Hello,

We sell radio-controlled gadgets under our own brand and have them made under contract. For next year's range we need a micro FPV quadcopter, flown by watching the live picture from its built-in camera. Buyers are 14 and over and fly indoors, or outside on calm, dry days. We plan on 100,000 a year. It sells as a cheap gift, so the cost of parts and assembly time matters a great deal.

With the propellers at any angle it must fit within 150 mm square and 40 mm high, and weigh no more than 75 g ready to fly. We want 6 minutes in the air per charge, on 3.7 V and about 15 W in hover. Near the end of a charge it must still lift 1.3 times its own weight.

Our handset controls it on 2.4 GHz and receives video on 5.8 GHz; both links must pass radio approval. Our charger takes a two-pole keyed plug at 2 mm pitch. The craft records 720p on a microSD card (11 x 15 x 1 mm), which must come out without opening the body.

People will handle it roughly. Allow for a hand gripping the body with 20 N, a finger pushing on the lens with 20 N, and a propeller being pressed on with 20 N while the craft stands on a table. The battery and the propellers must be changeable without tools.

The pilot has to tell nose from tail across a room, and we would like a face that people recognise on the shelf.

Please leave yourselves free on construction, processes and suppliers.

Kind regards

## Design

I start with the weight, because everything hangs from it. I take 60 g as the working figure. Adding up the pieces then gives nearer 69 g: four motors at 5 g, the cell and its plugs at 17 g, and about 32 g for boards, shells, guards, camera and the rest. I judge lift at 69 g. The guards' spokes stand in the wash and take about 2% of the thrust, so each rotor hovers at 69/4/0.98 = 17.6 g.

**Rotors and their spacing**

A 55 mm propeller hovers at about 23,000 rpm on 0.8 mN m. For the same thrust, the ideal air power goes as one over the diameter, so a 45 mm propeller would need 22% more, and 15 W leaves little to waste. With guards 59.6 mm across, the 150 mm limit allows motors up to 90 mm apart. At 60 mm apart the discs would come within 42.4 - 27.5 = 15 mm of the middle, and the blades, 30.5 mm above the floor, would run into a body 34 mm high. I choose 81 mm. That leaves 21 mm between guards and measures 141 mm over all.

Brushless motors would last longer, but each needs a six-transistor bridge. A brushed coreless motor needs one transistor, so four do instead of 24. At this price I accept brush wear. The bought motor is 8.5 x 20 mm with a 1 mm shaft, and drives the propeller directly. It gives 0.77 mN m per ampere, so 2 A covers the 1.4 mN m that 30 g of thrust takes. The controller's limit of 5.2 A gives 4 mN m for starting.

The hard case is a climb on a nearly empty cell, when I estimate that the supply sags to 2.9 V. The motor then settles near 27,500 rpm (2.2 V of back EMF plus 1.7 A x 0.4 ohm). Thrust is 30 x (27.5/30)² = 25 g each, or 98 g in all after the spokes' 2%: 1.4 times the weight.

**One board as frame and electronics**

A moulded frame with a board inside is the obvious layout. But ABS is roughly nine times less stiff than FR4, so an arm as stiff as 1.2 mm of FR4 would be about 2.5 mm thick and heavier. It would still need a separate board, and motor wires along every arm. I make the four-layer flight-control board the airframe. Copper in the arms carries the current.

Each arm is a pair of struts, 3 to 4.6 mm wide, ending in a ring. If one rear strut took all of a 0.3 N thrust at 38 mm, its root (4.6 x 1.2²/6 = 1.1 mm³) would see 10 MPa, which is little for FR4. The price is that a broken arm scraps the main board.

The video electronics don't fit beside the flight controller, so they go on a second board 8 mm above, on three surface-mount pin headers. I estimate its first resonance at 1,250 Hz, against 533 Hz for a rotor at 32,000 rpm and 1,067 Hz for its two blades; that is to be tested. No pin or lead comes through the deck over the cell, so its underside stays flat there.

A 1.2 mm ring can't keep a 20 mm motor upright. A PA6 holder goes down through the ring, catches under it with two barbed tongues, and grips the can with four crush ribs. Once the motor is in, it backs the tongues so that they can't let go. The same moulding runs on downward as the landing leg, with a TPE foot. The foot is thus directly under the shaft, and pressing on a propeller doesn't bend the arm as long as the craft stands on a table. The 20 N reaches the holder's seat over about 7.8 mm², at 2.6 MPa.

The PP propellers grip the shaft with three flats set 0.92 mm across in the bore, and pull off by hand. White ones go in front and black ones behind, from the same moulds, which tells the pilot where the nose is.

Bare blades can cost a cut finger or a hurt eye, the more so as the cell's plug hangs between the rear rotors. So a closed PP ring stands round each disc, 0.8 mm thick, 4 mm high and 1.5 mm clear of the blade tips. Four spokes carry it from below the blades. Its hub snaps over a 0.2 mm bead on the holder's prongs, which also keep it from turning. A guard weighs 0.8 g, so the four take 3 g. If they took all the 9 g that the bare craft has to spare, hover would need 15 x (75/0.98/66)^1.5 = 19 W. Seen from the side the rings hide the blades, so they too are white in front and black behind.

**Cell, lens and card**

Six minutes at 16.5 W is 1.65 Wh. A 650 mAh cell holds 2.4 Wh. It measures 25 x 43 x 9 mm and lies under the deck, in a bay 26.1 mm wide and 10.2 mm high, which leaves room for swelling. It slides in from the tail against a foam pad that pushes back with about 2 N.

A separate door would be one more part to fit and lose, so the latch is a tongue of the shell's own floor, 10 mm wide and 1.2 mm thick, with a hook 2.6 mm high. A thumb at its end, 27 mm from the root, bends it clear with about 2 N. Root strain is 2 x 27/(2.4 x 2,200) = 1%, which ABS takes repeatedly.

If the camera took a finger's push, it would slide back on its foam pad and strain its ribbon. Instead a clear PC bezel has a flange trapped in a groove, half in each shell. The 1 mm wall behind it sees about 3 MPa at 20 N. The camera is glued into the bezel and sits on a pad squeezed by a quarter, with a rib of the canopy 0.5 mm behind it as a second stop.

The card's socket is to hang under the video board. A slot of 15 x 2.8 mm in the canopy's right side narrows to guide the card in, and a scoop is to give a fingertip access.

**Shells and wiring**

At 100,000 a year both shells are injection moulded in ABS, 1 mm and 1.2 mm thick. Of these two moulds only the canopy's needs a slide, for the card slot. Its top is an open lattice, because the video board gives off about 1.3 W (0.36 A x 3.6 V) and dry-weather use needs no seal. Sunken eyes at the front corners make the face. Four 1.4 x 7 mm screws go up through the lower shell and the board into the canopy, and the rims stay 0.25 mm apart so that the screws clamp the board and not the rims.

Each motor's two leads leave through a window in the leg and are soldered under the struts. The power leads are soldered on top of the deck, and a notch in the canopy pinches them by 0.2 mm. The 5.8 GHz antenna is a small disc in a niche of the lower shell, and its coaxial lead lies in notches open to the side, so it goes in with its plug already on.

**Assembly and service**

The boards are joined first, then come holders, motors and soldering. Next are the liner and camera pad, the camera and its bezel. The lower shell goes on with its cell pad and antenna, then the canopy and screws, feet, guards, propellers and last the cell. The guards overhang the canopy, so they go on after it and come off before it. Cell, feet and propellers come off by hand. A motor has to be unsoldered.

**Against the brief**

- Size: met with guards, 141 mm square and 34.3 mm high.
- Mass: about 69 g of 75 g on the sum with guards, but that leaves out the boards' chips, which aren't in the model. Not shown until they are added; to be weighed.
- Flight time and hover power: without guards, at 66 g, 4 A x 3.7 V is 15 W. With them hover takes 15 x (17.6/16.5)^1.5 = 16.5 W, a tenth over the figure asked for, and 80% of the cell lasts 7 minutes. I still have to ask you whether 16.5 W will do; 15 W needs a craft 4 g lighter. The current is an estimate, so both are to be tested.
- Lift near the end of a charge: 1.4 by calculation, and 98/75 = 1.31 if the craft grows to 75 g; to be tested.
- Radio approval and 720p recording: missed as it stands. The video processor's and transmitter's lands have still to be matched to the chips bought before the board is released, and the model doesn't have them. After that both are to be tested, as are the links to your handset, whose protocols I still need.
- Charger plug: a second plug on the cell has two keyed poles at 2 mm pitch; its key and polarity must be checked against your charger. Card without opening: the 11 x 1 mm card passes the slot's 11.8 x 1.8 mm throat, but the socket must be drawn to show that a fingertip reaches it.
- Grip of 20 N: the four screw bosses see about 1 MPa; the lattice bars are to be tested, and so is the belly, where a finger on the latch presses it against the cell.
- Push on the lens: met at the shells; the glue joint is to be tested.
- Pressing on a propeller: met at the holder; the motor's end cap is to be tested. Held in the air by its body, the craft would take this load in its struts, so the instructions say to use a table.
- Changes without tools: met for the cell; that a motor stays in its holder while its propeller is pulled off is to be tested. Nose from tail, and a face: provided, though from straight ahead the front rings cross the upper part of the eyes; to be tried on buyers.
- Cost: not costed; parts and assembly time must be priced before release.

The guards stop a hand that comes from the side, but the discs stay open above and below, where blades can still cut a finger or hurt an eye. That stays open: it takes a grille above and below, or your consent to a warning, which I don't have. There is no switch: pulling the cell's plug, between the rear rotors, is the only way to turn the craft off, so the instructions say to stop the rotors from the handset first. Whether the guards stay on in a fall is to be tested. Pushed upward, they won't keep clear of the blades: a spoke alone gives 23³/(3 x 1,400 x 0.41) = 7 mm per newton, and the gap is about 1 mm, so the spokes must be made deeper, then tested. The front rings also show at the sides of any picture wider than about 75°; the camera's lens is wide-angle, so its angle must be settled with you.

design.py (build123d, millimetres) builds the pieces and their assembly, and ends with product, the parts list, where each made piece names the folder of its shop programs. Its other words: bodies: what moves as one, the first standing still; joins: how the copies of a body hold; joints: a tree, each at 0 in the pose drawn; flexible: thin and springy; cables: drawn only; order: each copy with the way it comes from, and how far; show: about six seconds of the product at work; limbs: a latch, tab or flap that bends as part of its piece; yearly: how many are made in a year; spec: the ratings, loads, sizes and flows of such a product; drives: what moves each axis; balances: it walks, flies, swims or balances. Part 1 of 2:

FILE: design.py
import functools
import math

from build123d import *

# The nose points to -y, and +x is the aircraft's left.

# ---- Layout
ARM = 40.5  # motor axes from the middle, along x and along y
DECK_T = 1.2
DECK_TOP = 17
DECK_Z = DECK_TOP - DECK_T
MOTOR_TOP = 27.6
LENS_Z = 22.8
VIDEO_Z, VIDEO_T = 25, 1  # video board
UP = (Align.CENTER, Align.CENTER, Align.MIN)
DOWN = (Align.CENTER, Align.CENTER, Align.MAX)

# Name, side in x, side in y, turning sense from above (-1 is clockwise), angle at which the blades rest.
ROTORS = [("front right", -1, -1, -1, 138), ("front left", 1, -1, 1, 40), ("rear left", 1, 1, -1, 132), ("rear right", -1, 1, 1, 41)]

# ---- Frame board: its left half from nose to tail, and the openings between the struts
RING_FLAT, RING_CORNER, RING_BORE = 7.3, 3.1, 10.5
RING_OUT, RING_SIDE = ARM + RING_FLAT, ARM + RING_CORNER
DECK_HALF = 18.1
FRAME_EDGE = [(0, -30), (10.5, -30), (14.9, -26.4), (32.6, -42.6), (37.8, -RING_OUT), (RING_SIDE, -RING_OUT), (RING_OUT, -RING_SIDE), (RING_OUT, -37.8), (44.8, -34.3),
              (43.3, -30.3), (32.7, -11.6), (DECK_HALF, -3.4), (DECK_HALF, 2.4), (RING_OUT, 37.6), (RING_OUT, RING_SIDE), (RING_SIDE, RING_OUT), (37.8, RING_OUT),
              (33.2, 42.4), (13.3, 38.8), (6.2, 26), (0, 26)]
FRONT_OPENING = [(17.2, -22.6), (32.4, -38.2), (34.6, -34.8), (38, -33), (41.4, -33), (30.2, -14.2), (21, -9.6), (DECK_HALF, -11.2)]  # deck's edge
REAR_OPENING = [(DECK_HALF, 9.6), (38.8, 31.8), (34.6, 35), (32.6, 38.9), (15.4, 35.4), (10.2, 26), (15, 23), (17.6, 18)]  # deck's edge
ROUTER_R = 0.8
KEY_D, KEY_AT = 1.4, 5.2  # the holder's key, which faces the middle of the craft
SCREWS = [(side * x, y) for x, y in ((12, -22.8), (16, 10.5)) for side in (-1, 1)]
REAR_SCREWS = SCREWS[2:]
SCREW_D, SCREW_L, SCREW_CLEAR = 1.4, 7, 1.7
PEGS, PEG_D, PEG_HOLE = [(-16, -14), (15.6, -18.2)], 1.4, 1.6
HEADERS = [(11, 1.3, 90), (-1.2, 15.5, 0), (-11.2, -16.7, -90)]  # x, y, angle: the video board's three feet, which put its first mode at 1,250 Hz, twice the rotors' speed
HEADER_PINS, HEADER_PITCH, HEADER_HOLE, HEADER_PIN, HEADER_FOOT = 4, 2, 1, 0.5, 2
POWER_LANDS = [(-9.6, 20.7), (-6.2, 20.7)]  # plus, minus, on top: no pin or lead comes through the deck over the cell
AERIAL_HOLE, AERIAL_HOLE_D = (7, -26.5), 0.6
COAX_NOTCH_W = 1.3  # open to the side, in the deck and in the lower shell
MOTOR_PADS = {-1: [(30.4, -38.4), (41.25, -29.8)], 1: [(38.4, 29), (30.4, 40.2)]}  # plus, minus, under the front and the rear struts on the left
LAMPS = {-1: (42.9, -33, -62), 1: (32.6, 40.6, 11)}  # x, y, angle on the left
STATUS_LAMP = (20.4, -28.7, -44)

# ---- Video board
CARD_Y, CARD_EDGE_X = -0.8, -17  # the board's edge at the card socket
VIDEO_EDGE = [(10, -19), (10, -13), (15.8, -11), (15.8, 7.5), (12.8, 7.5), (12.8, 16), (9, 19), (-9, 19), (-12.8, 16), (-12.8, 6.8), (CARD_EDGE_X, 6.8), (CARD_EDGE_X, -10.6),
              (-12.8, -12.4), (-12.8, -20.8), (-9.6, -20.8), (-8, -19)]
JACK_AT, JACK_D, JACK_H, JACK_BASE = (-9.7, 13.3), 2, 1.25, (2.6, 2.6, 0.35)  # U.FL
ANTENNA_PLUG_D, ANTENNA_PLUG_H, ANTENNA_PLUG_TAIL = 2.8, 2, (2.2, 1.2, 1.2)
CONNECTOR_Y, CONNECTOR = -15.6, (12.1, 5.6, 2)  # FH12, 16 ways at 0.5 mm pitch

# ---- Shells. A row is one level: z, half width, nose, tail, y of the widest place, fullness ahead of it and behind it.
WALL, DRAFT, OVER_ALL = 1, 0.6, 40
SEAM_GAP = 0.25  # the screws clamp the board before the rims meet
CANOPY_Z = DECK_Z + SEAM_GAP
HULL = [(13, 19.8, -34.5, 28.6, -5, 3.2, 4.2), (17, 19.6, -34.4, 28.4, -5, 3.2, 4.1), (21, 19.3, -34.2, 28, -5, 3.1, 3.8), (24.5, 18.7, -33.4, 26.4, -7, 3, 3.4),
        (27.5, 17.7, -31.6, 22.6, -12, 3, 2.9), (30, 15.9, -29.3, 11, -17, 3, 2.5), (31.4, 12.6, -26.2, -1, -18, 3, 2.4), (32, 8.5, -22.5, -9, -17, 2.6, 2.3)]
BELLY_Z, TUB_WALL = 4.2, 1.2
TUB = [(25, 20, -34.7, 28.9, -5, 3.2, 4.2), (20, 19.85, -34.55, 28.7, -5, 3.2, 4.2), (15.5, 19.6, -34.3, 28.4, -5, 3.2, 4.2), (11.5, 18.4, -30.8, 28.1, -5, 3.6, 5),
       (8, 16.8, -25.8, 27.7, -5, 4, 6), (5.5, 15, -21.8, 27.2, -5, 4.2, 7), (BELLY_Z, 12.4, -19, 26, -5, 4.2, 7)]  # underside
# The lattice, along y: y, half width and height of its ridges, height of its crown, half width at its foot.
CAGE = [(-31, 11.5, 29.4, 30.2, 19), (-24, 12.3, 31.5, 32.3, 19.8), (-15, 12.3, 32.5, 33.5, 20.3), (-5, 12.2, 32.8, 34, 19.8), (4, 11.8, 32.4, 33.8, 19.4),
        (12, 11, 31.1, 32.9, 19), (18, 10, 29.5, 31.4, 18), (24, 8.5, 27, 28.7, 16)]
CAGE_FOOT, CAGE_BULGE, CAGE_CORNER_R = 25, 0.9, 3
CAGE_EDGE = [(0, -28), (5, -27.5), (9.2, -25.4), (12.2, -20.6), (13.3, -15), (17.6, -12), (18.2, -8), (18.2, 7), (16.8, 12.4), (13.6, 16.6), (8, 20.2), (0, 21.6)]
DIAMOND = [(0, -23.4), (1.7, -18.6), (4.1, -14.4), (0, -12)]
WINDOWS = [[(10.2, -9.9), (7.8, -13.2), (5.4, -17), (4.2, -20.8), (5.4, -25.6), (6.9, -25.4), (9.1, -22.9), (11.1, -17.5), (11.4, -11.2)],
           [(5.1, 7.6), (2.6, 7.6), (3.3, 0.4), (4.6, -8.3), (6.7, -11.4), (9.5, -7.6), (9.7, -4.6), (7.1, -4.4), (5.9, 2)],
           [(9, 6.2), (6.6, 7.4), (8.5, -2.8), (10.7, -1.9)],
           [(9.8, 15.2), (3.2, 18), (6.5, 11.2), (10.3, 8.2)],
           [(0.7, 16.6), (0.7, 10.6), (4.6, 9.2)],
           [(13.2, 8.2), (13.6, 0.7), (17, 0.2), (16.8, 5.8)],
           [(13.5, -1.3), (13.7, -9.6), (17, -7.2), (17, -1.9)]]
WINDOW_R = 0.4
# The left eye: each point of its edge, and the way from there into the shell.
EYE_BROW = [(15.1, -17.4, -0.7, 0.8), (14.1, -20.3, -1, 0.2), (13.5, -23.7, -1, 0.2), (12.4, -27, -0.9, 0.45), (10.4, -29.9, -0.8, 0.6), (8.6, -32, -1.1, 0.4)]
EYE_OPEN = [(10.4, -37, -1, 0), (24, -37, 0, 0), (24, -11.2, 0, 1.2)]
EYE_FLOOR, EYE_TOP, EYE_DRAFT = 22, 33, 3
EYE_AT, EYE_ANGLE = (12.1, -23.8), -27
EYE_LENS = [(19, 4.8, -8.8, 8.6, 0, 2.1, 2.1), (22.3, 4.6, -8.5, 8.3, 0, 2.1, 2.1), (24.8, 4.2, -8, 8, 0, 2.1, 2.1), (26.3, 3.4, -7, 7.5, 0, 2.1, 2.2), (27.3, 2.1, -4.8, 6.4, 0, 2, 2.2)]
SNOUT_Y, SNOUT_R, SNOUT_L, SNOUT_ROOT_R = -36.2, 6.15, 9, 7.3
TONGUE_HALF, TONGUE_Y, TONGUE_LEAN = 7.2, -26, 0.4  # the lower shell rises to the lens axis at the nose
CARD_SLOT, CARD_SLOT_R, CARD_SLOT_X, CARD_SLOT_Z = (15, 2.8), 0.6, -18.9, 23.8  # for microSD, 11 x 1
CARD_THROAT, CARD_THROAT_X = (11.8, 1.8), -17.6  # the slot narrows to a sill that lies above the socket's underside
CARD_WALL_X, CARD_WALL_Z = CARD_EDGE_X - 0.25, (19, 22, 26.5)  # the wall is thickened up to the board's edge
SCOOP = [(-17.9, 9, 2.8), (-19.6, 16.4, 6.6)]  # x, length, height: the latched card's end stands just out of its floor
LEAD_NOTCH_X, LEAD_NOTCH_Y, LEAD_NOTCH, LEAD_NOTCH_ANGLE = -9, 21, (4.2, 2.6), 86  # it pinches the power leads on the strut
STRUT_PLAY = 0.3
BOSS_D, PILOT_D, PILOT_DEPTH = 3, 1.1, 8.2
WELL_D, POST_D = 3.1, 5
LUG_Z, LUG_L = 9, 1.5  # the lugs round the rear screws
RIB, TIE_L = 1.1, 3
CANOPY_FILLET, TUB_FILLET = WALL / 2, TUB_WALL / 2  # inside corners
RIB_CORNER_R, RIB_END_R = 1, 0.35
# Ribs under the lattice: its spine, and the bar that runs from there to the left shoulder
SPINE_RIB, BAR_RIB = [(0, -10.4), (0, 17.2)], [(0, -10.4), (6.2, -13.2), (10.2, -8.6), (12.2, -10), (13.4, -10.3)]
LATTICE_RIB, LATTICE_RIB_Z = 0.9, 29.6
COLLAR_HALF, COLLAR_PLAY = 7, 0.4  # the wall behind the bezel's flange, half in each shell
CAMERA_RIB_W, CAMERA_RIB_Z, CAMERA_RIB_GAP = 6, 24.4, 0.5
GUSSET_L, GUSSET_Z = 4, 27.5
# The bay takes packs up to 44 x 25.7, and one that has swollen to 10
BAY_HALF, RAIL_Z, RAIL_END, MOUTH_RAIL = 13.05, 10.5, 1.2, 1.4
BAY_WALL_Y = PEGS[1][1]  # the end wall carries the left peg
BAY_FRONT = BAY_WALL_Y + RIB / 2 + 0.05
BUTTRESS_X, BUTTRESS_L, PEG_TIE_L = 6, 6, 8
# The cell's latch is a tongue of the floor: 2 N bend it clear, at a strain of 1%
CATCH_W, CATCH_ROOT, CATCH_SLIT, HOOK_H, HOOK_LAND, HOOK_RAMP = 10, 7, 1.2, 2.6, 0.6, 5.4
FLANK_Y, FLANK_Z, FLANK_LEAD = 24.2, 8, (0.4, 1)  # the bay's sides end in a lead-in, and bare the cell's tail to finger and thumb
MOUTH_Y, MOUTH_R, MOUTH_LEAN, MOUTH_RAMP = 17, 2.5, 3, 3

# ---- Motor holder and foot
HOLDER_D, HOLDER_BORE = 10.4, 8.54
GRIP_D, GRIP_W, GRIP_ANGLE = 8.3, 1, 48  # four crush ribs, which the board's ring backs against the 8.5 mm can
HOLDER_TOP = MOTOR_TOP
PRONG_GAP, PRONG_STEP_Z = 5.3, 21.8
PRONG_EDGE = [(PRONG_STEP_Z - 0.6, 60), (PRONG_STEP_Z + 0.5, 41), (HOLDER_TOP - 1.2, 41), (HOLDER_TOP + 0.1, 31)]  # z, half angle: a sloping shoulder, and a cut corner at the top
LATCH_W, LATCH_ROOT_Z, BARB, BARB_H, BARB_SLOPE = 3.5, 9, 0.55, 2.6, 0.3  # the sloping catch takes up the board's tolerance
STOP_R, STOP_H, STOP_FROM, STOP_TO = 6.4, 2.2, 2.3, 4.3  # the four lugs that stand on the board
LEAD_WINDOW_W, LEAD_WINDOW_Z = 4.6, (5.7, 14.6)
FOOT_H, FOOT_R, FOOT_GROOVE, FOOT_GROOVE_R = 5, 3.9, 0.6, 2.5
SEAM_DIP = 1.2  # the leg reaches down into the foot at each side
NECK_Z, NECK_D, NECK_BORE, BEAD, BEAD_H = 2.4, 7, 5.2, 0.35, 1

# ---- Motor: coreless 8.5 x 20 with a 1 mm shaft
MOTOR_D, MOTOR_L, CAN_WALL, NOSE_D, NOSE_H = 8.5, 20, 0.4, 3, 0.5
SHAFT_D, SHAFT_OUT = 1, 5
TUBE_D, TUBE_END, BUSH_D, BUSH_L = 2.6, -14.5, 1.9, 2
MAGNET_D, MAGNET_L = 6.1, 12.5
WINDING_D, WINDING_BORE, WINDING_TOP, WINDING_END = 7.4, 6.4, -1.2, -16.2
COMMUTATOR_D, COMMUTATOR_END = 1.8, -18.5
CAP_D, CAP_RIM, CAP_T = 8, 0.8, 1.2
BRUSH, BRUSH_POST_X = (3.2, 0.1, 0.8), 2.6
MOTOR_SEAT = MOTOR_TOP - MOTOR_L

# ---- Propeller. A row is one section of the blade: radius, chord, pitch angle, thickness.
BLADE = [(1.2, 3, 27, 1), (3.5, 5.4, 22, 0.95), (7, 7, 18, 0.9), (11.5, 7.8, 15, 0.85), (16, 7.8, 13, 0.85), (20, 7.3, 11.5, 0.8), (23.2, 6.3, 10.5, 0.8),
         (25.5, 4.8, 10, 0.8), (26.9, 2.9, 9.5, 0.75), (27.5, 0.9, 9.5, 0.7)]
BLADE_Z, BLADE_LAND = 2, 0.5
HUB_D, HUB_H, HUB_GAP = 4.2, 5.8, 0.4
HUB_BORE, HUB_FLATS, HUB_LEAD = 1.05, 0.92, 0.4  # three flats in the bore crush on the 1 mm shaft
HUB_Z = MOTOR_TOP + NOSE_H + HUB_GAP
HUB_DEPTH = MOTOR_TOP + SHAFT_OUT - HUB_Z  # the hub seats on the shaft's end, clear of the motor

# ---- Guard: a closed ring round the disc, on four spokes under the blades
GUARD_BORE, GUARD_WALL, GUARD_Z = 58, 0.8, (27.6, 31.6)
GUARD_HUB_D, GUARD_HUB_Z, GUARD_PLAY = 12.8, (25.8, 28.2), 0.05
GUARD_BEAD, GUARD_KEY_W = 0.2, 7.4  # the hub snaps over a bead on the holder's prongs, and its two pockets keep it from turning
SPOKE_W, SPOKE_H = 1.2, 1.6

# ---- Camera and bezel
BEZEL_D, BEZEL_Y, BEZEL_L, BEZEL_HOLE = 10.2, -36.7, 4.2, 6
FLANGE_D, FLANGE_T, BEZEL_PLAY = 11.2, 1, 0.15
GATE_FLAT_X = 5.15  # a flat on the flange keeps the gate's stub clear of the groove
BARREL_D, BARREL_Y = 7, -35.5
BEZEL_SEAT_Z = BEZEL_Y + BEZEL_L - BARREL_Y
CAMERA_W, CAMERA_Y, CAMERA_L = 8.6, -28.8, 3.8
CAMERA_RIB_Y = CAMERA_Y + CAMERA_L + CAMERA_RIB_GAP
CAMERA_PAD = (8, 4, 2)  # the camera squeezes it by a quarter
RIBBON_W, RIBBON_T, RIBBON_R, RIBBON_Z = 8.5, 0.3, 2, VIDEO_Z + VIDEO_T + 0.8

# ---- Cell, plugs and antenna
CELL = (25, 43, 9)  # over its wrap and protection board
CELL_Z = BELLY_Z + TUB_WALL
PAD, PAD_SQUEEZE, PAD_R = (12, 6, 3), 0.6, 1  # soft PU foam, 30 kPa: it cushions the cell's nose, and holds its tail against the hook with 2 N
CELL_FRONT = BAY_FRONT + PAD[2] - PAD_SQUEEZE
CELL_REAR = CELL_FRONT + CELL[1]
LINER, LINER_Y = (24, 42, 0.2), 4.6  # a smooth, insulating roof for the bay, under the deck
SOCKET, SOCKET_AT, SOCKET_TILT = (8.2, 5, 10), (-6, 43, 21.3), -42
PLUG, PLUG_IN = (5.8, 3.2, 8), 5  # two poles at 2 mm pitch
POLE_PITCH = 2
CHARGE_AT, CHARGE_TILT = (7.4, 42.6, 21), (24, -8)
# A patch shorted along one edge is a quarter wave long, 6.2 mm on FR4 at 5.8 GHz; its ground plane faces the cell.
ANTENNA_D, ANTENNA_T, ANTENNA_AT = 9, 1.6, (-15.1, 18.3, 9.9)
NICHE_X, NICHE_Y = ANTENNA_AT[0] + ANTENNA_T / 2, 13.6  # the flat in the lower shell that carries the antenna
POWER_WIRE, CHARGE_WIRE, MOTOR_WIRE = 1.6, 1, 0.7
COAX, AERIAL_WIRE = 0.8, 0.5
# The two leads of a motor: points and headings, from its axis toward the middle of the craft.
LEAD_ACROSS = [((-1.5, 1.8, MOTOR_SEAT), (0.1, 0.8, -0.5)), ((0.2, 5.4, 7.2), (0.8, 0.6, 0.3)), ((3.6, 5, 9.7), (0.6, -0.5, 0.8)), ((6, 2.9, 13.3), (0.6, -0.4, 0.7))]
LEAD_BACK = [((-0.3, 1.2, MOTOR_SEAT), (0, 0.8, -0.6)), ((1.1, 5.4, 6.6), (0.75, 0.65, 0.25)), ((4.2, 5.6, 9.4), (0.55, -0.3, 0.9)), ((4.5, 4.7, 12.9), (-0.4, 0.2, 1)), ((2.4, 7.3, 15), (-0.6, 0.9, 0.2))]


def both_sides(half):
    """A closed outline from its left half, which begins and ends on x = 0."""
    return half + [(-x, y) for x, y in half[-2:0:-1]]


def outline(points, radius=0.0, grow=0.0):
    """The face inside the points, grown all round and with rounded corners."""
    wire = Wire.make_polygon(points)
    face = Face(wire.offset_2d(grow, Kind.INTERSECTION) if grow else wire)
    face = face.fillet_2d(radius, face.vertices()) if radius else face
    return face if face.normal_at().Z > 0 else -face


def prism(face, z0, z1):
    return Solid.extrude(face.moved(Pos(0, 0, z0)), (0, 0, z1 - z0))


def with_mirror(shape):
    return [shape, shape.mirror(Plane.YZ)]


def smooth(rows, steps):
    """More rows, on a smooth curve through the given ones."""
    padded = [[2 * a - b for a, b in zip(*rows[:2])], *rows, [2 * b - a for a, b in zip(*rows[-2:])]]
    spans = [padded[k:k + 4] for k in range(len(rows) - 1)]
    curve = lambda t, a, b, c, d: b + t * (c - a + t * (2 * a - 5 * b + 4 * c - d + t * (3 * (b - c) + d - a))) / 2
    return [[curve(i / steps, *column) for column in zip(*span)] for span in spans for i in range(steps)] + [list(rows[-1])]


def level(z, half, nose, tail, widest, ahead, behind, start=0, count=32):
    """One closed level line of a shell: a superellipse, fuller or leaner at each end. start: the angle from +x at which it closes."""
    points = []
    for k in range(count):
        angle = math.radians(start + 360 * k / count)
        c, s = math.cos(angle), math.sin(angle)
        power, length = (behind, tail - widest) if s > 0 else (ahead, widest - nose)
        r = (abs(c) ** power + abs(s) ** power) ** (-1 / power)
        points.append((half * r * c, widest + length * r * s, z))
    return Wire([Edge.make_spline(points, periodic=True, parameters=list(range(count + 1)))])


def dome(rows, wall=0.0):
    """A solid lofted through rows, from its open end to its closed one. With wall: the room inside it."""
    fine, levels = smooth(rows, 40), smooth(rows, 2)
    if wall:
        way, last = math.copysign(1, rows[-1][0] - rows[0][0]), len(levels) - 1
        for k, row in enumerate(levels):
            row[0] -= way * wall * (k / last) ** 2
            near = [(r, math.sqrt(wall ** 2 - (r[0] - row[0]) ** 2)) for r in fine if abs(r[0] - row[0]) < wall]
            row[1:4] = min(r[1] - d for r, d in near), max(r[2] + d for r, d in near), min(r[3] - d for r, d in near)
    return Solid.make_loft([level(*row, start=135 if wall else 0) for row in levels])


def cage(wall=0.0):
    """The raised lattice before its windows: a crown between two ridges, and a shoulder on each side."""
    sections = []
    for y, ridge_x, ridge_z, crown_z, foot_x in CAGE:
        ridge_x, ridge_z, crown_z, foot_x = ridge_x - 0.45 * wall, ridge_z - 1.05 * wall, crown_z - 1.08 * wall, foot_x - 1.25 * wall
        crown = Edge.make_three_point_arc((-ridge_x, y, ridge_z), (0, y, crown_z), (ridge_x, y, ridge_z))
        middle_x, middle_z = (ridge_x + foot_x + CAGE_BULGE) / 2, (ridge_z + CAGE_FOOT + CAGE_BULGE) / 2
        left, right = (Edge.make_three_point_arc((s * ridge_x, y, ridge_z), (s * middle_x, y, middle_z), (s * foot_x, y, CAGE_FOOT)) for s in (1, -1))
        roof = [crown, left, right]
        if wall:  # inside, the ridges are rounded
            steps = [k / 6 for k in range(1, 7)]
            points = [right @ t for t in steps[::-1]] + [crown @ (k / 14) for k in range(1, 14)] + [left @ t for t in steps]
            roof = [Edge.make_spline(points)]
        sections.append(Wire([*roof, *(Edge.make_line((s * foot_x, y, CAGE_FOOT), (0, y, DECK_TOP)) for s in (1, -1))]))
    return Solid.make_loft(sections) & prism(outline(both_sides(CAGE_EDGE), CAGE_CORNER_R - wall, -wall), DECK_Z, OVER_ALL)


def eye(wall=0.0):
    """The hollow of the left eye, round its raised lens shape. With wall: what it takes from the room behind it."""
    outlines = []
    for z in (EYE_FLOOR - wall, EYE_TOP):
        back = wall + (z - EYE_TOP + 2) * math.tan(math.radians(EYE_DRAFT))
        brow = [(x + back * dx, y + back * dy, z) for x, y, dx, dy in EYE_BROW]
        rest = [(x + back * dx, y + back * dy, z) for x, y, dx, dy in EYE_OPEN]
        outlines.append(Wire([Edge.make_spline(brow, parameters=list(range(len(brow)))), *Wire.make_polygon([brow[-1], *rest, brow[0]], close=False).edges()]))
    return Solid.make_loft(outlines, ruled=True) - dome(EYE_LENS, wall).moved(Location(EYE_AT + (0,), EYE_ANGLE))


def along_lens(y):
    """A plane on the lens axis at y, whose z points to the tail."""
    return Plane((0, y, LENS_Z), x_dir=(1, 0, 0), z_dir=(0, 1, 0))


def snout():
    return Solid.make_cone(SNOUT_R, SNOUT_ROOT_R, SNOUT_L, along_lens(SNOUT_Y))


def bezel_bore(ahead=0.5):
    return Solid.make_cylinder((BEZEL_D + BEZEL_PLAY) / 2, BEZEL_L + ahead - 0.5, along_lens(BEZEL_Y - ahead))


def bezel_seat(room, radius):
    """Into a shell's room: a collar with the bore for the bezel, the groove that traps its flange both ways, and a way for the camera's barrel."""
    groove_y, groove_l, groove_r = BEZEL_Y + BEZEL_L - FLANGE_T - BEZEL_PLAY, FLANGE_T + 2 * BEZEL_PLAY, FLANGE_D / 2 + BEZEL_PLAY
    with BuildPart() as collar:
        with BuildSketch(Plane.XY.offset(LENS_Z)):
            with Locations((0, groove_y + groove_l + WALL)):
                RectangleRounded(2 * COLLAR_HALF, SNOUT_L, RIB_END_R, align=(Align.CENTER, Align.MAX))
        extrude(amount=2 * COLLAR_HALF, both=True, taper=-DRAFT)
    with BuildPart() as seated:
        add(room)
        add(collar.part, mode=Mode.SUBTRACT)
        fillet(seated.edges(Select.NEW), radius)
        add(Solid.make_cylinder(groove_r, SNOUT_Y + SNOUT_L - groove_y - 2, along_lens(groove_y)) - collar.part)
        add(bezel_bore())
        add(Solid.make_cylinder(groove_r, groove_l, along_lens(groove_y)))
        add(Solid.make_cylinder(BARREL_D / 2 + COLLAR_PLAY, groove_l + 2 * WALL, along_lens(groove_y)))
    return seated.part


def nose_step(play=0.0):
    """All that lies under the seam between the shells: a level plane, which steps up at the nose."""
    half, lean = TONGUE_HALF + play, TONGUE_LEAN
    with BuildPart() as under:
        with Locations((0, 0, DECK_Z + play)):
            Box(120, 140, 40, align=DOWN)
        with BuildSketch(Plane.XZ.offset(-TONGUE_Y)):
            Polygon((-half - lean, DECK_Z), (half + lean, DECK_Z), (half, LENS_Z + play), (-half, LENS_Z + play), align=None)
        extrude(amount=70 + TONGUE_Y)
    return under.part


@functools.cache
def frame_outline():
    with BuildSketch() as frame:
        Polygon(*both_sides(FRAME_EDGE), align=None)
        for opening in (FRONT_OPENING, REAR_OPENING):
            add(with_mirror(outline(opening)), mode=Mode.SUBTRACT)
        fillet(frame.vertices().filter_by(lambda v: abs(v.X) > 1), ROUTER_R)
    return frame.face()


def header_pins():
    return [(Location((x, y, 0), angle) * Pos((k - (HEADER_PINS - 1) / 2) * HEADER_PITCH, 0)).position for x, y, angle in HEADERS for k in range(HEADER_PINS)]


def coax_notch():
    """Over the antenna, from its lead out to the right."""
    with BuildSketch() as notch:
        with Locations((ANTENNA_AT[0] + COAX_NOTCH_W / 2, ANTENNA_AT[1])):
            SlotOverall(6, COAX_NOTCH_W, align=(Align.MAX, Align.CENTER))
    return notch.face()


@functools.cache
def frame_cut():
    """What the board house routs: the outline with the notch for the coaxial lead, and in each ring the bore with its key notch."""
    with BuildSketch() as cut:
        add(frame_outline())
        add(coax_notch(), mode=Mode.SUBTRACT)
        for _, sx, sy, _, _ in ROTORS:
            with Locations((sx * ARM, sy * ARM)):
                Circle(RING_BORE / 2, mode=Mode.SUBTRACT)
                with Locations((0, -sy * KEY_AT)):
                    Circle(KEY_D / 2 + 0.1, mode=Mode.SUBTRACT)
    return cut.face()


def make_frame_board():
    with BuildPart() as board:
        extrude(frame_cut(), DECK_T, dir=(0, 0, 1))
        for places, d in ((SCREWS, SCREW_CLEAR), (PEGS, PEG_HOLE), ([AERIAL_HOLE], AERIAL_HOLE_D)):
            with Locations(*places):
                Hole(d / 2)
    return board.part


def video_cut():
    return outline(VIDEO_EDGE, ROUTER_R)


def make_video_board():
    with BuildPart() as board:
        extrude(video_cut(), VIDEO_T, dir=(0, 0, 1))
        with Locations(*header_pins()):
            Hole(HEADER_HOLE / 2)
    return board.part


@functools.cache
def canopy_skin():
    with BuildPart() as skin:
        add(dome(HULL))
        add(cage())
        add(with_mirror(eye()), mode=Mode.SUBTRACT)
        add(snout())
    return skin.part


def strip(way, width):
    """A band along the points, mitred at each corner."""
    points = [Vector(x, y) for x, y in way]
    normals = [(b - a).normalized().cross(Vector(0, 0, 1)) for a, b in zip(points, points[1:])]
    mitres = [(m + n) * (width / 2 / (1 + m.dot(n))) for m, n in zip([normals[0], *normals], [*normals, normals[-1]])]
    return outline([p + m for p, m in zip(points, mitres)] + [p - m for p, m in zip(points, mitres)][::-1])


def lattice_ribs():
    bar = [(-x, y) for x, y in BAR_RIB[:0:-1]] + BAR_RIB
    at_tip = lambda v: min(math.dist((v.X, v.Y), tip) for tip in (SPINE_RIB[-1], bar[0], bar[-1])) < LATTICE_RIB
    with BuildPart() as ribs:
        with BuildSketch(Plane.XY.offset(LATTICE_RIB_Z)) as plan:
            add([strip(way, LATTICE_RIB) for way in (SPINE_RIB, bar)])
            fillet(plan.vertices().filter_by(lambda v: not at_tip(v)), RIB_CORNER_R)
            fillet(plan.vertices().filter_by(at_tip), RIB_END_R)
        extrude(amount=OVER_ALL - LATTICE_RIB_Z, taper=-DRAFT)
    return ribs.part


def screw_boss(x, y):
    return Solid.make_cone(BOSS_D / 2, BOSS_D / 2 + 0.2, 20, Plane((x, y, DECK_TOP), x_dir=(x, 0, 0)))


def camera_rib():
    """The rib behind the camera, with a gusset at each end."""
    with BuildPart() as rib:
        with BuildSketch(Plane.XY.offset(CAMERA_RIB_Z)) as plan:
            with Locations((0, CAMERA_RIB_Y)):
                Rectangle(CAMERA_RIB_W, GUSSET_L, align=(Align.CENTER, Align.MIN))
            with Locations((0, CAMERA_RIB_Y + RIB)):
                RectangleRounded(CAMERA_RIB_W - 2 * WALL, 2 * GUSSET_L, RIB_CORNER_R, align=(Align.CENTER, Align.MIN), mode=Mode.SUBTRACT)
            rows = plan.vertices().group_by(Axis.Y)
            fillet(rows[0] + rows[-1], RIB_END_R)
        extrude(amount=OVER_ALL - CAMERA_RIB_Z, taper=-DRAFT)
        # The gussets leave room for the ribbon
        with BuildSketch(Plane.YZ):
            back, end = CAMERA_RIB_Y + RIB, CAMERA_RIB_Y + 2 * GUSSET_L
            Polygon((back - 0.1, CAMERA_RIB_Z), (end, CAMERA_RIB_Z), (end, GUSSET_Z), (back + WALL, GUSSET_Z), align=None)
        extrude(amount=CAMERA_RIB_W, both=True, mode=Mode.SUBTRACT)
    return rib.part


@functools.cache
def canopy_room():
    """The inside of the canopy, with all that opens into it from below."""
    with BuildPart() as room:
        add(dome(HULL, WALL))
        add(cage(WALL))
        add(with_mirror(eye(WALL)), mode=Mode.SUBTRACT)
        add(bezel_seat(room.part, CANOPY_FILLET), mode=Mode.REPLACE)
        # Ribs and front screw bosses, rounded at their roots
        for ribs in (lattice_ribs(), camera_rib(), *(screw_boss(x, y) for x, y in SCREWS[:2])):
            add(ribs, mode=Mode.SUBTRACT)
            fillet(room.edges(Select.NEW).filter_by(lambda e: e.center().Z > DECK_TOP + WALL), CANOPY_FILLET)
        # The thick wall round the card slot
        with BuildSketch(Plane.XZ.offset(-CARD_Y)):
            foot, knee, top = CARD_WALL_Z
            Polygon((-DECK_HALF - 3, foot), (-DECK_HALF - 0.5, foot), (CARD_WALL_X - 0.05, knee), (CARD_WALL_X, top), (-DECK_HALF - 3, top), align=None)
        extrude(amount=CARD_SLOT[0] / 2 + WALL, both=True, mode=Mode.SUBTRACT)
        # Rear screw bosses, tied to the wall, and the pilot holes
        add([screw_boss(x, y) for x, y in REAR_SCREWS], mode=Mode.SUBTRACT)
        with BuildSketch(Plane.XY.offset(DECK_TOP + WALL)):
            with Locations(*[(x + math.copysign(0.8 * TIE_L, x), y) for x, y in REAR_SCREWS]):
                Rectangle(TIE_L, RIB)
        extrude(amount=EYE_TOP - DECK_TOP, taper=-DRAFT, mode=Mode.SUBTRACT)
        with Locations(*[(x, y, DECK_TOP) for x, y in SCREWS]):
            Cone(PILOT_D / 2 + 0.01, PILOT_D / 2 - 0.07, PILOT_DEPTH, align=UP)
            Cone(PILOT_D / 2 + 0.25, PILOT_D / 2, 0.4, align=UP)
        # Notches for the struts and for the power leads
        add(strut_notches())
        with BuildSketch(Plane.XZ.offset(-LEAD_NOTCH_Y)):
            with Locations((LEAD_NOTCH_X, DECK_Z + LEAD_NOTCH[1] / 2)):
                Trapezoid(*LEAD_NOTCH, LEAD_NOTCH_ANGLE)
        extrude(amount=-10)
    return room.part


def strut_notches():
    frame = frame_outline()
    with BuildSketch() as notches:
        add(Face(frame.outer_wire().offset_2d(STRUT_PLAY)))
        add([Face(w.offset_2d(-STRUT_PLAY)) for w in frame.inner_wires()], mode=Mode.SUBTRACT)
        with Locations(*SCREWS):
            Circle(BOSS_D / 2 + 0.3, mode=Mode.SUBTRACT)
    return prism(notches.face(), DECK_Z - 1, DECK_TOP + STRUT_PLAY)


@functools.cache
def canopy_windows():
    faces = [outline(both_sides(DIAMOND), WINDOW_R), *(face for points in WINDOWS for face in with_mirror(outline(points, WINDOW_R)))]
    return [prism(face, CAGE_FOOT + 1, OVER_ALL) for face in faces]


def card_slot(reach=24):
    """A funnel from the slot to the socket's mouth, and the scoop for the fingertip."""
    top = CARD_SLOT_Z + CARD_SLOT[1] / 2
    with BuildPart() as slot:
        for x, size in ((CARD_EDGE_X + WALL, CARD_THROAT), (CARD_THROAT_X, CARD_THROAT), (CARD_SLOT_X, CARD_SLOT), (-reach, CARD_SLOT)):
            with BuildSketch(Plane.YZ.offset(x)):
                with Locations((CARD_Y, top)):
                    RectangleRounded(*size, CARD_SLOT_R, align=(Align.CENTER, Align.MAX))
        loft(ruled=True)
        for x, length, height in (*SCOOP, (-reach, *SCOOP[-1][1:])):
            with BuildSketch(Plane.YZ.offset(x)):
                with Locations((CARD_Y, CARD_SLOT_Z - 0.2)):
                    Ellipse(length / 2, height / 2)
        loft(ruled=True)
    return slot.part


def make_canopy():
    with BuildPart() as canopy:
        add(canopy_skin())
        add(canopy_windows(), mode=Mode.SUBTRACT)
        add(card_slot(), mode=Mode.SUBTRACT)
        add(canopy_room(), mode=Mode.SUBTRACT)
        add(nose_step(SEAM_GAP), mode=Mode.SUBTRACT)
    return canopy.part


def antenna_niche():
    """A step in the right rear corner, open downward, under a ledge."""
    with BuildPart() as niche:
        with BuildSketch(Plane.XY.offset(DECK_Z - TUB_WALL)):
            with Locations((NICHE_X - 0.05, NICHE_Y)):
                RectangleRounded(10, 20, 0.5, align=(Align.MAX, Align.MIN))
        extrude(amount=-DECK_Z, taper=-DRAFT)
    return niche.part


@functools.cache
def lower_skin():
    with BuildPart() as skin:
        add(dome(TUB))
        add(snout())
        # Lugs round the rear screws
        with BuildPart() as lugs:
            with BuildSketch(Plane.XY.offset(LUG_Z)):
                with Locations(*[(x, y - LUG_L / 2) for x, y in REAR_SCREWS]):
                    SlotCenterToCenter(LUG_L, WELL_D + 2 * RIB, rotation=90)
            extrude(amount=DECK_Z - LUG_Z - 1, taper=-1)
            fillet(lugs.edges().group_by(Axis.Z)[0], 0.5)
        # The cell's latch between its two slits
        add(cell_hook())
        with BuildSketch(Plane.XY.offset(CELL_Z)):
            with Locations(*[(s * (CATCH_W + CATCH_SLIT) / 2, CATCH_ROOT + CELL[1] / 2) for s in (-1, 1)]):
                SlotOverall(CELL[1], CATCH_SLIT, rotation=90)
        extrude(amount=-2 * TUB_WALL, mode=Mode.SUBTRACT)
        add(antenna_niche(), mode=Mode.SUBTRACT)
        add(prism(coax_notch(), DECK_Z - TUB_WALL - 0.1, DECK_Z), mode=Mode.SUBTRACT)
        # Screw wells
        with Locations(*[(x, y, DECK_Z - WALL) for x, y in SCREWS]):
            Cone(WELL_D / 2 + 0.12, WELL_D / 2, 12, align=DOWN, mode=Mode.SUBTRACT)
            Cylinder(SCREW_CLEAR / 2, WALL, align=UP, mode=Mode.SUBTRACT)
    return skin.part


def bay_mouth(length=14):
    """It narrows into the bay on a ramp, so that no step meets the cell."""
    lean = (DECK_TOP - CELL_Z) * math.tan(math.radians(MOUTH_LEAN))
    with BuildPart() as mouth:
        for y, half in ((MOUTH_Y - MOUTH_RAMP, BAY_HALF - lean), (MOUTH_Y, BAY_HALF), (MOUTH_Y + length, BAY_HALF)):
            with BuildSketch(Plane.XZ.offset(-y)) as opening:
                Polygon((-half, CELL_Z), (half, CELL_Z), (half + lean, DECK_TOP), (-half - lean, DECK_TOP), align=None)
                fillet(opening.vertices().group_by(Axis.Y)[0], MOUTH_R)
        loft(ruled=True)
    return mouth.part


def flank_cut():
    across, along = FLANK_LEAD
    with BuildPart() as cut:
        with BuildSketch(Plane.XY.offset(FLANK_Z)):
            add(outline(both_sides([(0, FLANK_Y - 2 * along), (BAY_HALF - across, FLANK_Y - 2 * along), (BAY_HALF + across, FLANK_Y), (DECK_HALF, FLANK_Y), (DECK_HALF, 30), (0, 30)])))
        extrude(amount=DECK_TOP - FLANK_Z, taper=-MOUTH_LEAN)
    return cut.part


def cell_hook():
    """The cell's nose presses its ramp down on the way in, and a thumb to let the cell out."""
    tip = CELL_REAR + HOOK_LAND + HOOK_RAMP
    with BuildPart() as hook:
        with BuildSketch(Plane.YZ) as side:
            Polygon((FLANK_Y, BELLY_Z), (tip, BELLY_Z), (tip, CELL_Z - 0.2), (CELL_REAR + HOOK_LAND, CELL_Z + HOOK_H), (CELL_REAR, CELL_Z + HOOK_H), (CELL_REAR, CELL_Z),
                    (FLANK_Y, CELL_Z), align=None)
            fillet(side.vertices().sort_by_distance((CELL_REAR, CELL_Z))[0], TUB_FILLET)
        extrude(amount=CATCH_W / 2, both=True)
    return hook.part


def bay_walls():
    """End wall with its buttresses, the rails that guide the cell, the right peg's tie, and the blocks round the rear screws and the antenna's niche."""
    rail_x, post_y = BAY_HALF + RIB / 2 + (DECK_Z - RAIL_Z) * math.tan(math.radians(DRAFT)), REAR_SCREWS[0][1]
    with BuildPart() as walls:
        with BuildSketch(Plane.XY.offset(DECK_Z)) as plan:
            with Locations((0, BAY_WALL_Y)):
                Rectangle(2 * (BAY_HALF + PEG_TIE_L), RIB)
                with GridLocations(2 * BUTTRESS_X, 0, 2, 1):
                    Rectangle(RIB, BUTTRESS_L, align=(Align.CENTER, Align.MAX))
                with GridLocations(2 * rail_x, 0, 2, 1):
                    Rectangle(RIB, OVER_ALL - BAY_WALL_Y, align=(Align.CENTER, Align.MIN))
            with Locations((-rail_x, PEGS[0][1])):
                Rectangle(PEG_TIE_L, RIB, align=(Align.MAX, Align.CENTER))
            with Locations((0, post_y)):
                with GridLocations(2 * rail_x + PEG_TIE_L, 0, 2, 1):
                    Rectangle(PEG_TIE_L, POST_D)
            for x, width in ((-rail_x - PEG_TIE_L, PEG_TIE_L), (rail_x, MOUTH_RAIL - RIB / 2)):
                with Locations((x, post_y)):
                    Rectangle(width, OVER_ALL - post_y, align=Align.MIN)
            fillet(plan.vertices().group_by(Axis.Y)[0], RIB_END_R)
            fillet(plan.vertices().filter_by(lambda v: abs(v.X) < rail_x and abs(v.Y - BAY_WALL_Y) < RIB), RIB_CORNER_R)
        extrude(amount=BELLY_Z - DECK_Z, taper=-DRAFT)
        # Posts over the front screw wells
        with Locations(*[(x, y, DECK_Z) for x, y in SCREWS[:2]]):
            Cone(POST_D / 2 + 0.15, POST_D / 2, DECK_Z - BELLY_Z, align=DOWN)
    return walls.part


@functools.cache
def lower_room():
    with BuildPart() as room:
        add(bezel_seat(dome(TUB, TUB_WALL), TUB_FILLET))
        with Locations((0, TONGUE_Y, DECK_Z)):
            Box(2 * OVER_ALL, 2 * OVER_ALL, OVER_ALL, align=(Align.CENTER, Align.MIN, Align.MIN), mode=Mode.SUBTRACT)
        add(bay_walls(), mode=Mode.SUBTRACT)
        gutters = room.edges().filter_by(lambda e: abs(e.center().X) > BAY_HALF + RIB / 2 and e.center().Y > BAY_WALL_Y)
        fillet((room.edges(Select.NEW) + gutters).filter_by(lambda e: e.center().Z < DECK_Z - 0.1), TUB_FILLET)
        # Between their ends the rails are only half as high as the cell
        for side, front in ((-1, PEGS[0][1]), (1, BAY_WALL_Y)):
            with BuildSketch(Plane.YZ.offset(side * (BAY_HALF + RIB / 2))) as dip:
                with Locations((front + RIB / 2 + RAIL_END, RAIL_Z)):
                    Rectangle(REAR_SCREWS[0][1] - POST_D / 2 - front - RIB / 2 - 2 * RAIL_END, DECK_Z - RAIL_Z, align=Align.MIN)
                fillet(dip.vertices().group_by(Axis.Y)[0], RIB_CORNER_R)
            extrude(amount=RIB, both=True)
        add(bay_mouth())
        # Pegs that locate the board
        with Locations(*[(x, y, DECK_Z) for x, y in PEGS]):
            Cone(PEG_D / 2 + 0.15, PEG_D / 2, DECK_Z - BELLY_Z, align=DOWN, mode=Mode.SUBTRACT)
        add(cell_hook(), mode=Mode.SUBTRACT)
        add(flank_cut())
    return room.part


def pegs():
    with BuildPart() as both:
        with Locations(*[(x, y, DECK_Z) for x, y in PEGS]):
            Cylinder(PEG_D / 2, DECK_T + 0.3, align=UP)
        chamfer(both.edges().group_by(Axis.Z)[-1], 0.3)
    return both.part


def make_lower_shell():
    with BuildPart() as shell:
        add(lower_skin())
        add(lower_room(), mode=Mode.SUBTRACT)
        add(nose_step(), mode=Mode.INTERSECT)
        add(pegs())
    return shell.part


def neck_profile():
    """The leg's end with its bead, over which the foot snaps."""
    neck = NECK_D / 2
    return [(0, NECK_Z), (neck, NECK_Z), (neck + BEAD, NECK_Z + 0.5), (neck + BEAD, NECK_Z + BEAD_H), (neck, NECK_Z + BEAD_H + 0.2)]


def prong_profile(play=0.0):
    """The end of the holder's prongs, with the bead over which the guard snaps."""
    r = HOLDER_D / 2 + play
    return [(r, HOLDER_TOP - 1.2), (r + GUARD_BEAD, HOLDER_TOP - 1), (r + GUARD_BEAD, HOLDER_TOP - 0.7), (r - 0.15, HOLDER_TOP)]


def under_foot_seam(reach=20):
    """All that lies under the arched seam between leg and foot."""
    half, low = HOLDER_D / 2 + 0.1, FOOT_H - SEAM_DIP
    with BuildPart() as under:
        with BuildSketch(Plane.XZ):
            with BuildLine():
                Polyline((half, low), (reach, low), (reach, -reach), (-reach, -reach), (-reach, low), (-half, low))
                ThreePointArc((-half, low), (0, FOOT_H), (half, low))
            make_face()
        extrude(amount=reach, both=True)
    return under.part


def holder_skin():
    r = HOLDER_D / 2
    with BuildPart() as skin:
        with BuildSketch(Plane.XZ):
            Polygon((0, NECK_Z), (r, NECK_Z), *prong_profile(), (0, HOLDER_TOP), align=None)
        revolve(axis=Axis.Z)
        add(under_foot_seam(), mode=Mode.SUBTRACT)
        chamfer(skin.faces().sort_by(Axis.Z)[0].edges(), 0.25)
        with BuildSketch(Plane.XZ):
            Polygon(*neck_profile(), (NECK_D / 2, FOOT_H + 1), (0, FOOT_H + 1), align=None)
        revolve(axis=Axis.Z)
        # Lugs that stand on the board
        with BuildPart() as lugs:
            with Locations((0, 0, DECK_TOP)):
                Cylinder(STOP_R, STOP_H, align=UP)
            fillet(lugs.edges().group_by(Axis.Z)[-1], 1.1)
            Box(2 * STOP_TO, 2 * STOP_R, 2 * HOLDER_TOP, mode=Mode.INTERSECT)
            Box(2 * STOP_FROM, 2 * STOP_R, 2 * HOLDER_TOP, mode=Mode.SUBTRACT)
        # Barbs that catch under it
        with BuildPart():
            with BuildSketch(Plane.XZ):
                Polygon((r - 0.5, DECK_Z - BARB_H - 1), (r + BARB, DECK_Z - 0.7), (r + BARB, DECK_Z), (r - 0.5, DECK_Z), align=None)
            revolve(axis=Axis.Z)
            Box(2 * STOP_R, LATCH_W, 2 * HOLDER_TOP, mode=Mode.INTERSECT)
        # Key
        with Locations((0, KEY_AT, DECK_Z)):
            Cylinder(KEY_D / 2, DECK_T + STOP_H - 0.5, align=UP)
        with Locations((0, 0, sum(LEAD_WINDOW_Z) / 2)):
            Box(LEAD_WINDOW_W, 20, LEAD_WINDOW_Z[1] - LEAD_WINDOW_Z[0], mode=Mode.SUBTRACT)
    return skin.part


def holder_room(top=HOLDER_TOP + 1):
    """The bore with its seat and grip ribs, the gaps between the prongs and the slits beside the latches."""
    r, reach = HOLDER_BORE / 2, STOP_R + 0.6
    with BuildPart() as room:
        with BuildSketch(Plane.XZ):
            Polygon((0, NECK_Z), (NECK_BORE / 2, NECK_Z), (NECK_BORE / 2 + 0.05, FOOT_H + 0.4), (r - 0.9, FOOT_H + 1.6), (r - 0.85, MOTOR_SEAT), (r, MOTOR_SEAT), (r + 0.19, HOLDER_TOP),
                    (r + 0.5, top), (0, top), align=None)
        revolve(axis=Axis.Z)
        with BuildPart(mode=Mode.PRIVATE) as ribs:
            with BuildSketch(Plane.XZ):
                Polygon((GRIP_D / 2, MOTOR_SEAT), (r + 0.5, MOTOR_SEAT), (r + 0.5, PRONG_STEP_Z), (r + 0.2, PRONG_STEP_Z), (GRIP_D / 2, DECK_TOP + STOP_H), align=None)
            revolve(axis=Axis.Z)
            with BuildSketch():
                for s in (-1, 1):
                    Rectangle(2 * reach, GRIP_W, rotation=s * GRIP_ANGLE)
            extrude(amount=top, mode=Mode.INTERSECT)
        add(ribs.part, mode=Mode.SUBTRACT)
        with BuildPart():
            with BuildSketch(Plane.XZ):
                catch_r, catch_z = HOLDER_D / 2, DECK_Z - 0.05
                Polygon((0, catch_z), (catch_r, catch_z), (reach, catch_z - BARB_SLOPE * (reach - catch_r)), (reach, top), (0, top), align=None)
            revolve(axis=Axis.Z)
            Box(3 * reach, PRONG_GAP, 2 * top, mode=Mode.INTERSECT)
        with BuildPart(mode=Mode.PRIVATE) as wedge:
            for z, angle in (*PRONG_EDGE, (top, PRONG_EDGE[-1][1])):
                with BuildSketch(Plane.XY.offset(z)):
                    across = 1 / math.tan(math.radians(angle))
                    Polygon((1, -across), (reach, -reach * across), (reach, reach * across), (1, across), align=None)
            loft(ruled=True)
        add(with_mirror(wedge.part))
        with BuildSketch(Plane.XY.offset(LATCH_ROOT_Z)):
            with GridLocations(0, (PRONG_GAP + LATCH_W) / 2, 1, 2):
                Rectangle(2 * reach, (PRONG_GAP - LATCH_W) / 2)
        extrude(amount=DECK_Z - LATCH_ROOT_Z)
    return room.part


def make_motor_holder():
    with BuildPart() as holder:
        add(holder_skin())
        add(holder_room(), mode=Mode.SUBTRACT)
    return holder.part


def foot_skin():
    with BuildPart() as skin:
        with BuildSketch(Plane.YZ) as barrel:
            Rectangle(HOLDER_D + 0.4, FOOT_H, align=(Align.CENTER, Align.MIN))
            fillet(barrel.vertices().group_by(Axis.Y)[0], FOOT_R)
        extrude(amount=HOLDER_D, both=True)
        with BuildPart(mode=Mode.INTERSECT) as round_:
            Cone(HOLDER_D / 2 - 0.1, HOLDER_D / 2 + 0.05, FOOT_H, align=UP)
            fillet(round_.edges().group_by(Axis.Z)[0], 2)
        with Locations(Location((0, 0, FOOT_GROOVE - FOOT_GROOVE_R), (90, 0, 0))):
            Cylinder(FOOT_GROOVE_R, 2 * HOLDER_D, mode=Mode.SUBTRACT)
        add(under_foot_seam(), mode=Mode.INTERSECT)
    return skin.part


def foot_room():
    neck = NECK_D / 2
    with BuildPart() as room:
        with BuildSketch(Plane.XZ):
            Polygon(*neck_profile(), (neck, FOOT_H - 0.3), (neck + 0.3, FOOT_H), (0, FOOT_H), align=None)
        revolve(axis=Axis.Z)
    return room.part


def make_foot():
    with BuildPart() as foot:
        add(foot_skin())
        add(foot_room(), mode=Mode.SUBTRACT)
    return foot.part


def make_guard():
    """It stands on the ends of the holder's prongs, and the motor's can passes through its hub."""
    hub, ring, rim = GUARD_HUB_D / 2, GUARD_BORE / 2, GUARD_BORE / 2 + GUARD_WALL
    (hub_low, hub_top), (ring_low, ring_top) = GUARD_HUB_Z, GUARD_Z
    with BuildPart() as guard:
        with BuildSketch(Plane.XZ):
            Polygon((0, hub_low), (hub - 0.05, hub_low), (hub, hub_top), (0, hub_top), align=None)
        revolve(axis=Axis.Z)
        with BuildSketch(Plane.XZ):
            Polygon((ring, ring_low), (rim, ring_low), (rim - 0.05, ring_top), (ring + 0.05, ring_top), align=None)
        revolve(axis=Axis.Z)
        with BuildSketch(Plane.XY.offset(hub_top - SPOKE_H)):
            with PolarLocations(hub - 0.4, 4):
                Rectangle(rim - hub + 0.3, SPOKE_W, align=(Align.MIN, Align.CENTER))
        extrude(amount=SPOKE_H, taper=-DRAFT)
        Cylinder(MOTOR_D / 2 + 0.15, 2 * OVER_ALL, mode=Mode.SUBTRACT)
        # Pockets for the two prongs
        with BuildPart(mode=Mode.SUBTRACT):
            with BuildSketch(Plane.XZ):
                Polygon((0, hub_low - 1), (HOLDER_D / 2 + GUARD_PLAY, hub_low - 1), *prong_profile(GUARD_PLAY), (0, HOLDER_TOP), align=None)
            revolve(axis=Axis.Z)
            Box(GUARD_KEY_W, GUARD_HUB_D, 2 * OVER_ALL, mode=Mode.INTERSECT)
    return guard.part


def blade_plane(radius, pitch, sense):
    """A blade's section, with x along the chord toward the raised leading edge and y upward."""
    chord = Vector(0, sense * math.cos(math.radians(pitch)), math.sin(math.radians(pitch)))
    return Plane((radius, 0, BLADE_Z), x_dir=chord, z_dir=(sense, 0, 0))


def propeller_skin(sense):
    with BuildPart() as skin:
        for radius, chord, pitch, thick in BLADE:
            with BuildSketch(blade_plane(radius, pitch, sense)):
                with BuildLine():
                    half, land = chord / 2, BLADE_LAND / 2
                    Polyline((half, land), (half, -land), (-half, -land), (-half, land))
                    Spline((-half, land), (0.2 * half, thick - land), (half, land))
                make_face()
        blade = loft()
        add(blade.rotate(Axis.Z, 180))
        with BuildSketch(Plane.XZ):
            with BuildLine():
                r = HUB_D / 2
                Polyline((0, HUB_H), (0, 0), (r - 0.08, 0), (r, BLADE_Z), (r - 0.02, HUB_H - r))
                TangentArc((0, HUB_H), (r - 0.02, HUB_H - r), tangent=(1, 0))
            make_face()
        revolve(axis=Axis.Z)
    return skin.part


def hub_bore():
    with BuildPart() as bore:
        with BuildSketch():
            Circle(HUB_BORE / 2)
            RegularPolygon(HUB_FLATS / 2, 3, major_radius=False, mode=Mode.INTERSECT)
        extrude(amount=HUB_DEPTH)
        Cone(HUB_FLATS / 2 + HUB_LEAD, HUB_FLATS / 2 - 0.02, HUB_LEAD, align=UP)
    return bore.part


def propeller(sense):
    with BuildPart() as prop:
        add(propeller_skin(sense))
        add(hub_bore(), mode=Mode.SUBTRACT)
    return prop.part


def make_propeller_a():
    return propeller(-1)


def make_propeller_b():
    return propeller(1)


def make_lens_bezel():
    """Along z, from the flange's back to the front."""
    r, hole, seat = BEZEL_D / 2, BEZEL_HOLE / 2, BARREL_D / 2 + 0.03
    with BuildPart() as bezel:
        with BuildSketch(Plane.XZ):
            Polygon((seat + 0.3, 0), (FLANGE_D / 2, 0), (FLANGE_D / 2, FLANGE_T), (r, FLANGE_T), (r - 0.04, BEZEL_L - 0.3), (r - 0.3, BEZEL_L), (r - 0.9, BEZEL_L), (r - 1, BEZEL_L - 0.25),
                    (hole + 0.5, BEZEL_L - 0.15), (hole, BEZEL_L - 0.6), (hole, BEZEL_SEAT_Z), (seat, BEZEL_SEAT_Z), (seat, 0.3), align=None)
        revolve(axis=Axis.Z)
        with Locations((GATE_FLAT_X, 0, 0)):
            Box(1, FLANGE_D, FLANGE_T, align=(Align.MIN, Align.CENTER, Align.MIN), mode=Mode.SUBTRACT)
    return bezel.part


def make_cell_pad():
    with BuildPart() as pad:
        with BuildSketch():
            RectangleRounded(*PAD[:2], PAD_R)
        extrude(amount=PAD[2])
    return pad.part


def make_cell_liner():
    with BuildPart() as liner:
        with BuildSketch():
            RectangleRounded(*LINER[:2], PAD_R)
        extrude(amount=LINER[2])
    return liner.part


def make_camera_pad():
    with BuildPart() as pad:
        with BuildSketch():
            RectangleRounded(*CAMERA_PAD[:2], PAD_R)
        extrude(amount=CAMERA_PAD[2])
    return pad.part


# ---- Bought: the motor's parts, with the can's top at z = 0
def sleeve(outer, bore, z0, z1):
    with BuildPart() as part:
        with BuildSketch(Plane.XY.offset(z0)):
            Circle(outer / 2)
            Circle(bore / 2, mode=Mode.SUBTRACT)
        extrude(amount=z1 - z0)
    return part.part

def make_motor_can():
    with BuildPart() as can:
        Cylinder(MOTOR_D / 2, MOTOR_L - CAP_RIM, align=DOWN)
        fillet(can.edges().group_by(Axis.Z)[-1], 0.4)
        with Locations((0, 0, -0.6)):
            Cylinder(MOTOR_D / 2 - CAN_WALL, MOTOR_L, align=DOWN, mode=Mode.SUBTRACT)
        Cylinder(NOSE_D / 2, NOSE_H, align=UP)
        Cylinder(TUBE_D / 2, -TUBE_END, align=DOWN)  # bearing tube
        Hole(BUSH_D / 2)
        with PolarLocations(0.3 * MOTOR_D, 3, 90):
            Hole(0.35, 0.3)
    return can.part


def make_motor_magnet():
    return sleeve(MAGNET_D, TUBE_D, TUBE_END, TUBE_END + MAGNET_L)


def make_motor_bush():
    return sleeve(BUSH_D, SHAFT_D + 0.04, 0, BUSH_L)


def make_motor_end_cap():
    floor = CAP_T - MOTOR_L
    with BuildPart() as cap:
        with Locations((0, 0, -MOTOR_L)):
            Cylinder(CAP_D / 2, CAP_RIM, align=UP)
            Cylinder(MOTOR_D / 2 - CAN_WALL, CAP_T, align=UP)
        with Locations((0, 0, floor)):
            with PolarLocations(0, 2):
                with Locations((BRUSH_POST_X + 0.4, COMMUTATOR_D / 2)):
                    Box(0.8, 1, 1.6, align=UP)
    return cap.part


def make_motor_brush():
    with BuildPart() as brush:
        with Locations((BRUSH_POST_X, COMMUTATOR_D / 2, COMMUTATOR_END + 0.3)):
            Box(*BRUSH, align=(Align.MAX, Align.MIN, Align.MIN))
    return brush.part


def make_motor_shaft():
    with BuildPart() as shaft:
        with Locations((0, 0, SHAFT_OUT)):
            Cylinder(SHAFT_D / 2, SHAFT_OUT + MOTOR_L - CAP_T - 0.05, align=DOWN)
        chamfer(shaft.edges().filter_by(GeomType.CIRCLE), 0.1)
    return shaft.part


def make_motor_winding():
    return sleeve(WINDING_D, WINDING_BORE, WINDING_END, WINDING_TOP)


def make_motor_commutator():
    with BuildPart() as commutator:
        add(sleeve(WINDING_BORE, SHAFT_D, WINDING_END, WINDING_END + 1))
        add(sleeve(COMMUTATOR_D, SHAFT_D, COMMUTATOR_END, TUBE_END - 0.1))
    return commutator.part


# ---- Bought: camera, connectors, cell, antenna, screw
def make_camera():
    with BuildPart() as camera:
        with BuildSketch(along_lens(CAMERA_Y)):
            RectangleRounded(CAMERA_W, CAMERA_W, 0.6)
        extrude(amount=CAMERA_L)
        with BuildSketch(along_lens(BARREL_Y)):
            Circle(BARREL_D / 2)
        extrude(amount=CAMERA_Y - BARREL_Y)
        with BuildSketch(along_lens(BARREL_Y)):
            Circle(BEZEL_HOLE / 2 - 0.1)
        extrude(amount=1, mode=Mode.SUBTRACT)
    return camera.part


def make_camera_lens():
    r = BEZEL_HOLE / 2 - 0.1
    with BuildPart() as lens:
        with BuildSketch(Plane.XY.offset(LENS_Z)):
            with BuildLine():
                Polyline((r, BARREL_Y), (r, BARREL_Y + 1), (0, BARREL_Y + 1), (0, BARREL_Y - 0.6))
                TangentArc((0, BARREL_Y - 0.6), (r, BARREL_Y), tangent=(1, 0))
            make_face()
        revolve(axis=Axis((0, 0, LENS_Z), (0, 1, 0)))
    return lens.part


def make_camera_ribbon():
    back = CAMERA_Y + CAMERA_L
    with BuildPart() as ribbon:
        with BuildSketch(Plane.YZ):
            with BuildLine():
                path = FilletPolyline((back, LENS_Z - 1.5), (back + 3, LENS_Z - 1.5), (back + 3, RIBBON_Z), (CONNECTOR_Y, RIBBON_Z), radius=RIBBON_R)
            trace(line_width=RIBBON_T)
        extrude(amount=RIBBON_W / 2, both=True)
    return ribbon.part


def make_ribbon_connector():
    width, depth, height = CONNECTOR
    with BuildPart() as connector:
        Box(width, depth, height, align=UP)
        with Locations((0, 0, RIBBON_Z - VIDEO_Z - VIDEO_T)):
            Box(RIBBON_W + 0.1, depth, RIBBON_T + 0.04, align=(Align.CENTER, Align.MAX, Align.CENTER), mode=Mode.SUBTRACT)
        with Locations((0, depth / 2, height)):
            with GridLocations(0.5, 0, 16, 1):
                Box(0.25, depth / 2, 0.5, align=(Align.CENTER, Align.MAX, Align.MAX), mode=Mode.SUBTRACT)
    return connector.part


def make_stacking_header():
    """Its pins stand on feet that point to each side in turn, and go through the video board."""
    height = VIDEO_Z - DECK_TOP
    with BuildPart() as header:
        with Locations((0, 0, height)):
            Box(HEADER_PINS * HEADER_PITCH, HEADER_PITCH, height - HEADER_PIN, align=DOWN)
        for k in range(HEADER_PINS):
            with Locations(Location(((k - (HEADER_PINS - 1) / 2) * HEADER_PITCH, 0, 0), 180 * k)):
                Box(HEADER_PIN, HEADER_PIN, height + VIDEO_T + 0.8, align=UP)
                Box(HEADER_PIN, HEADER_FOOT, HEADER_PIN, align=(Align.CENTER, Align.MAX, Align.MIN))
    return header.part


def make_cell():
    with BuildPart() as cell:
        Box(*CELL, align=(Align.CENTER, Align.MIN, Align.MIN))
        fillet(cell.edges().filter_by(Axis.Y), 2.7)
        fillet(cell.faces().filter_by(Axis.Y).edges(), 1)
    return cell.part


def plug_section(grow=0.0):
    """The plug's nose, with two corners cut so that it goes in one way only."""
    w, h = PLUG[0] / 2, PLUG[1] / 2
    return outline([(-w, -h), (w, -h), (w, h - 0.8), (w - 0.8, h), (0.8 - w, h), (-w, h - 0.8)], grow=grow)
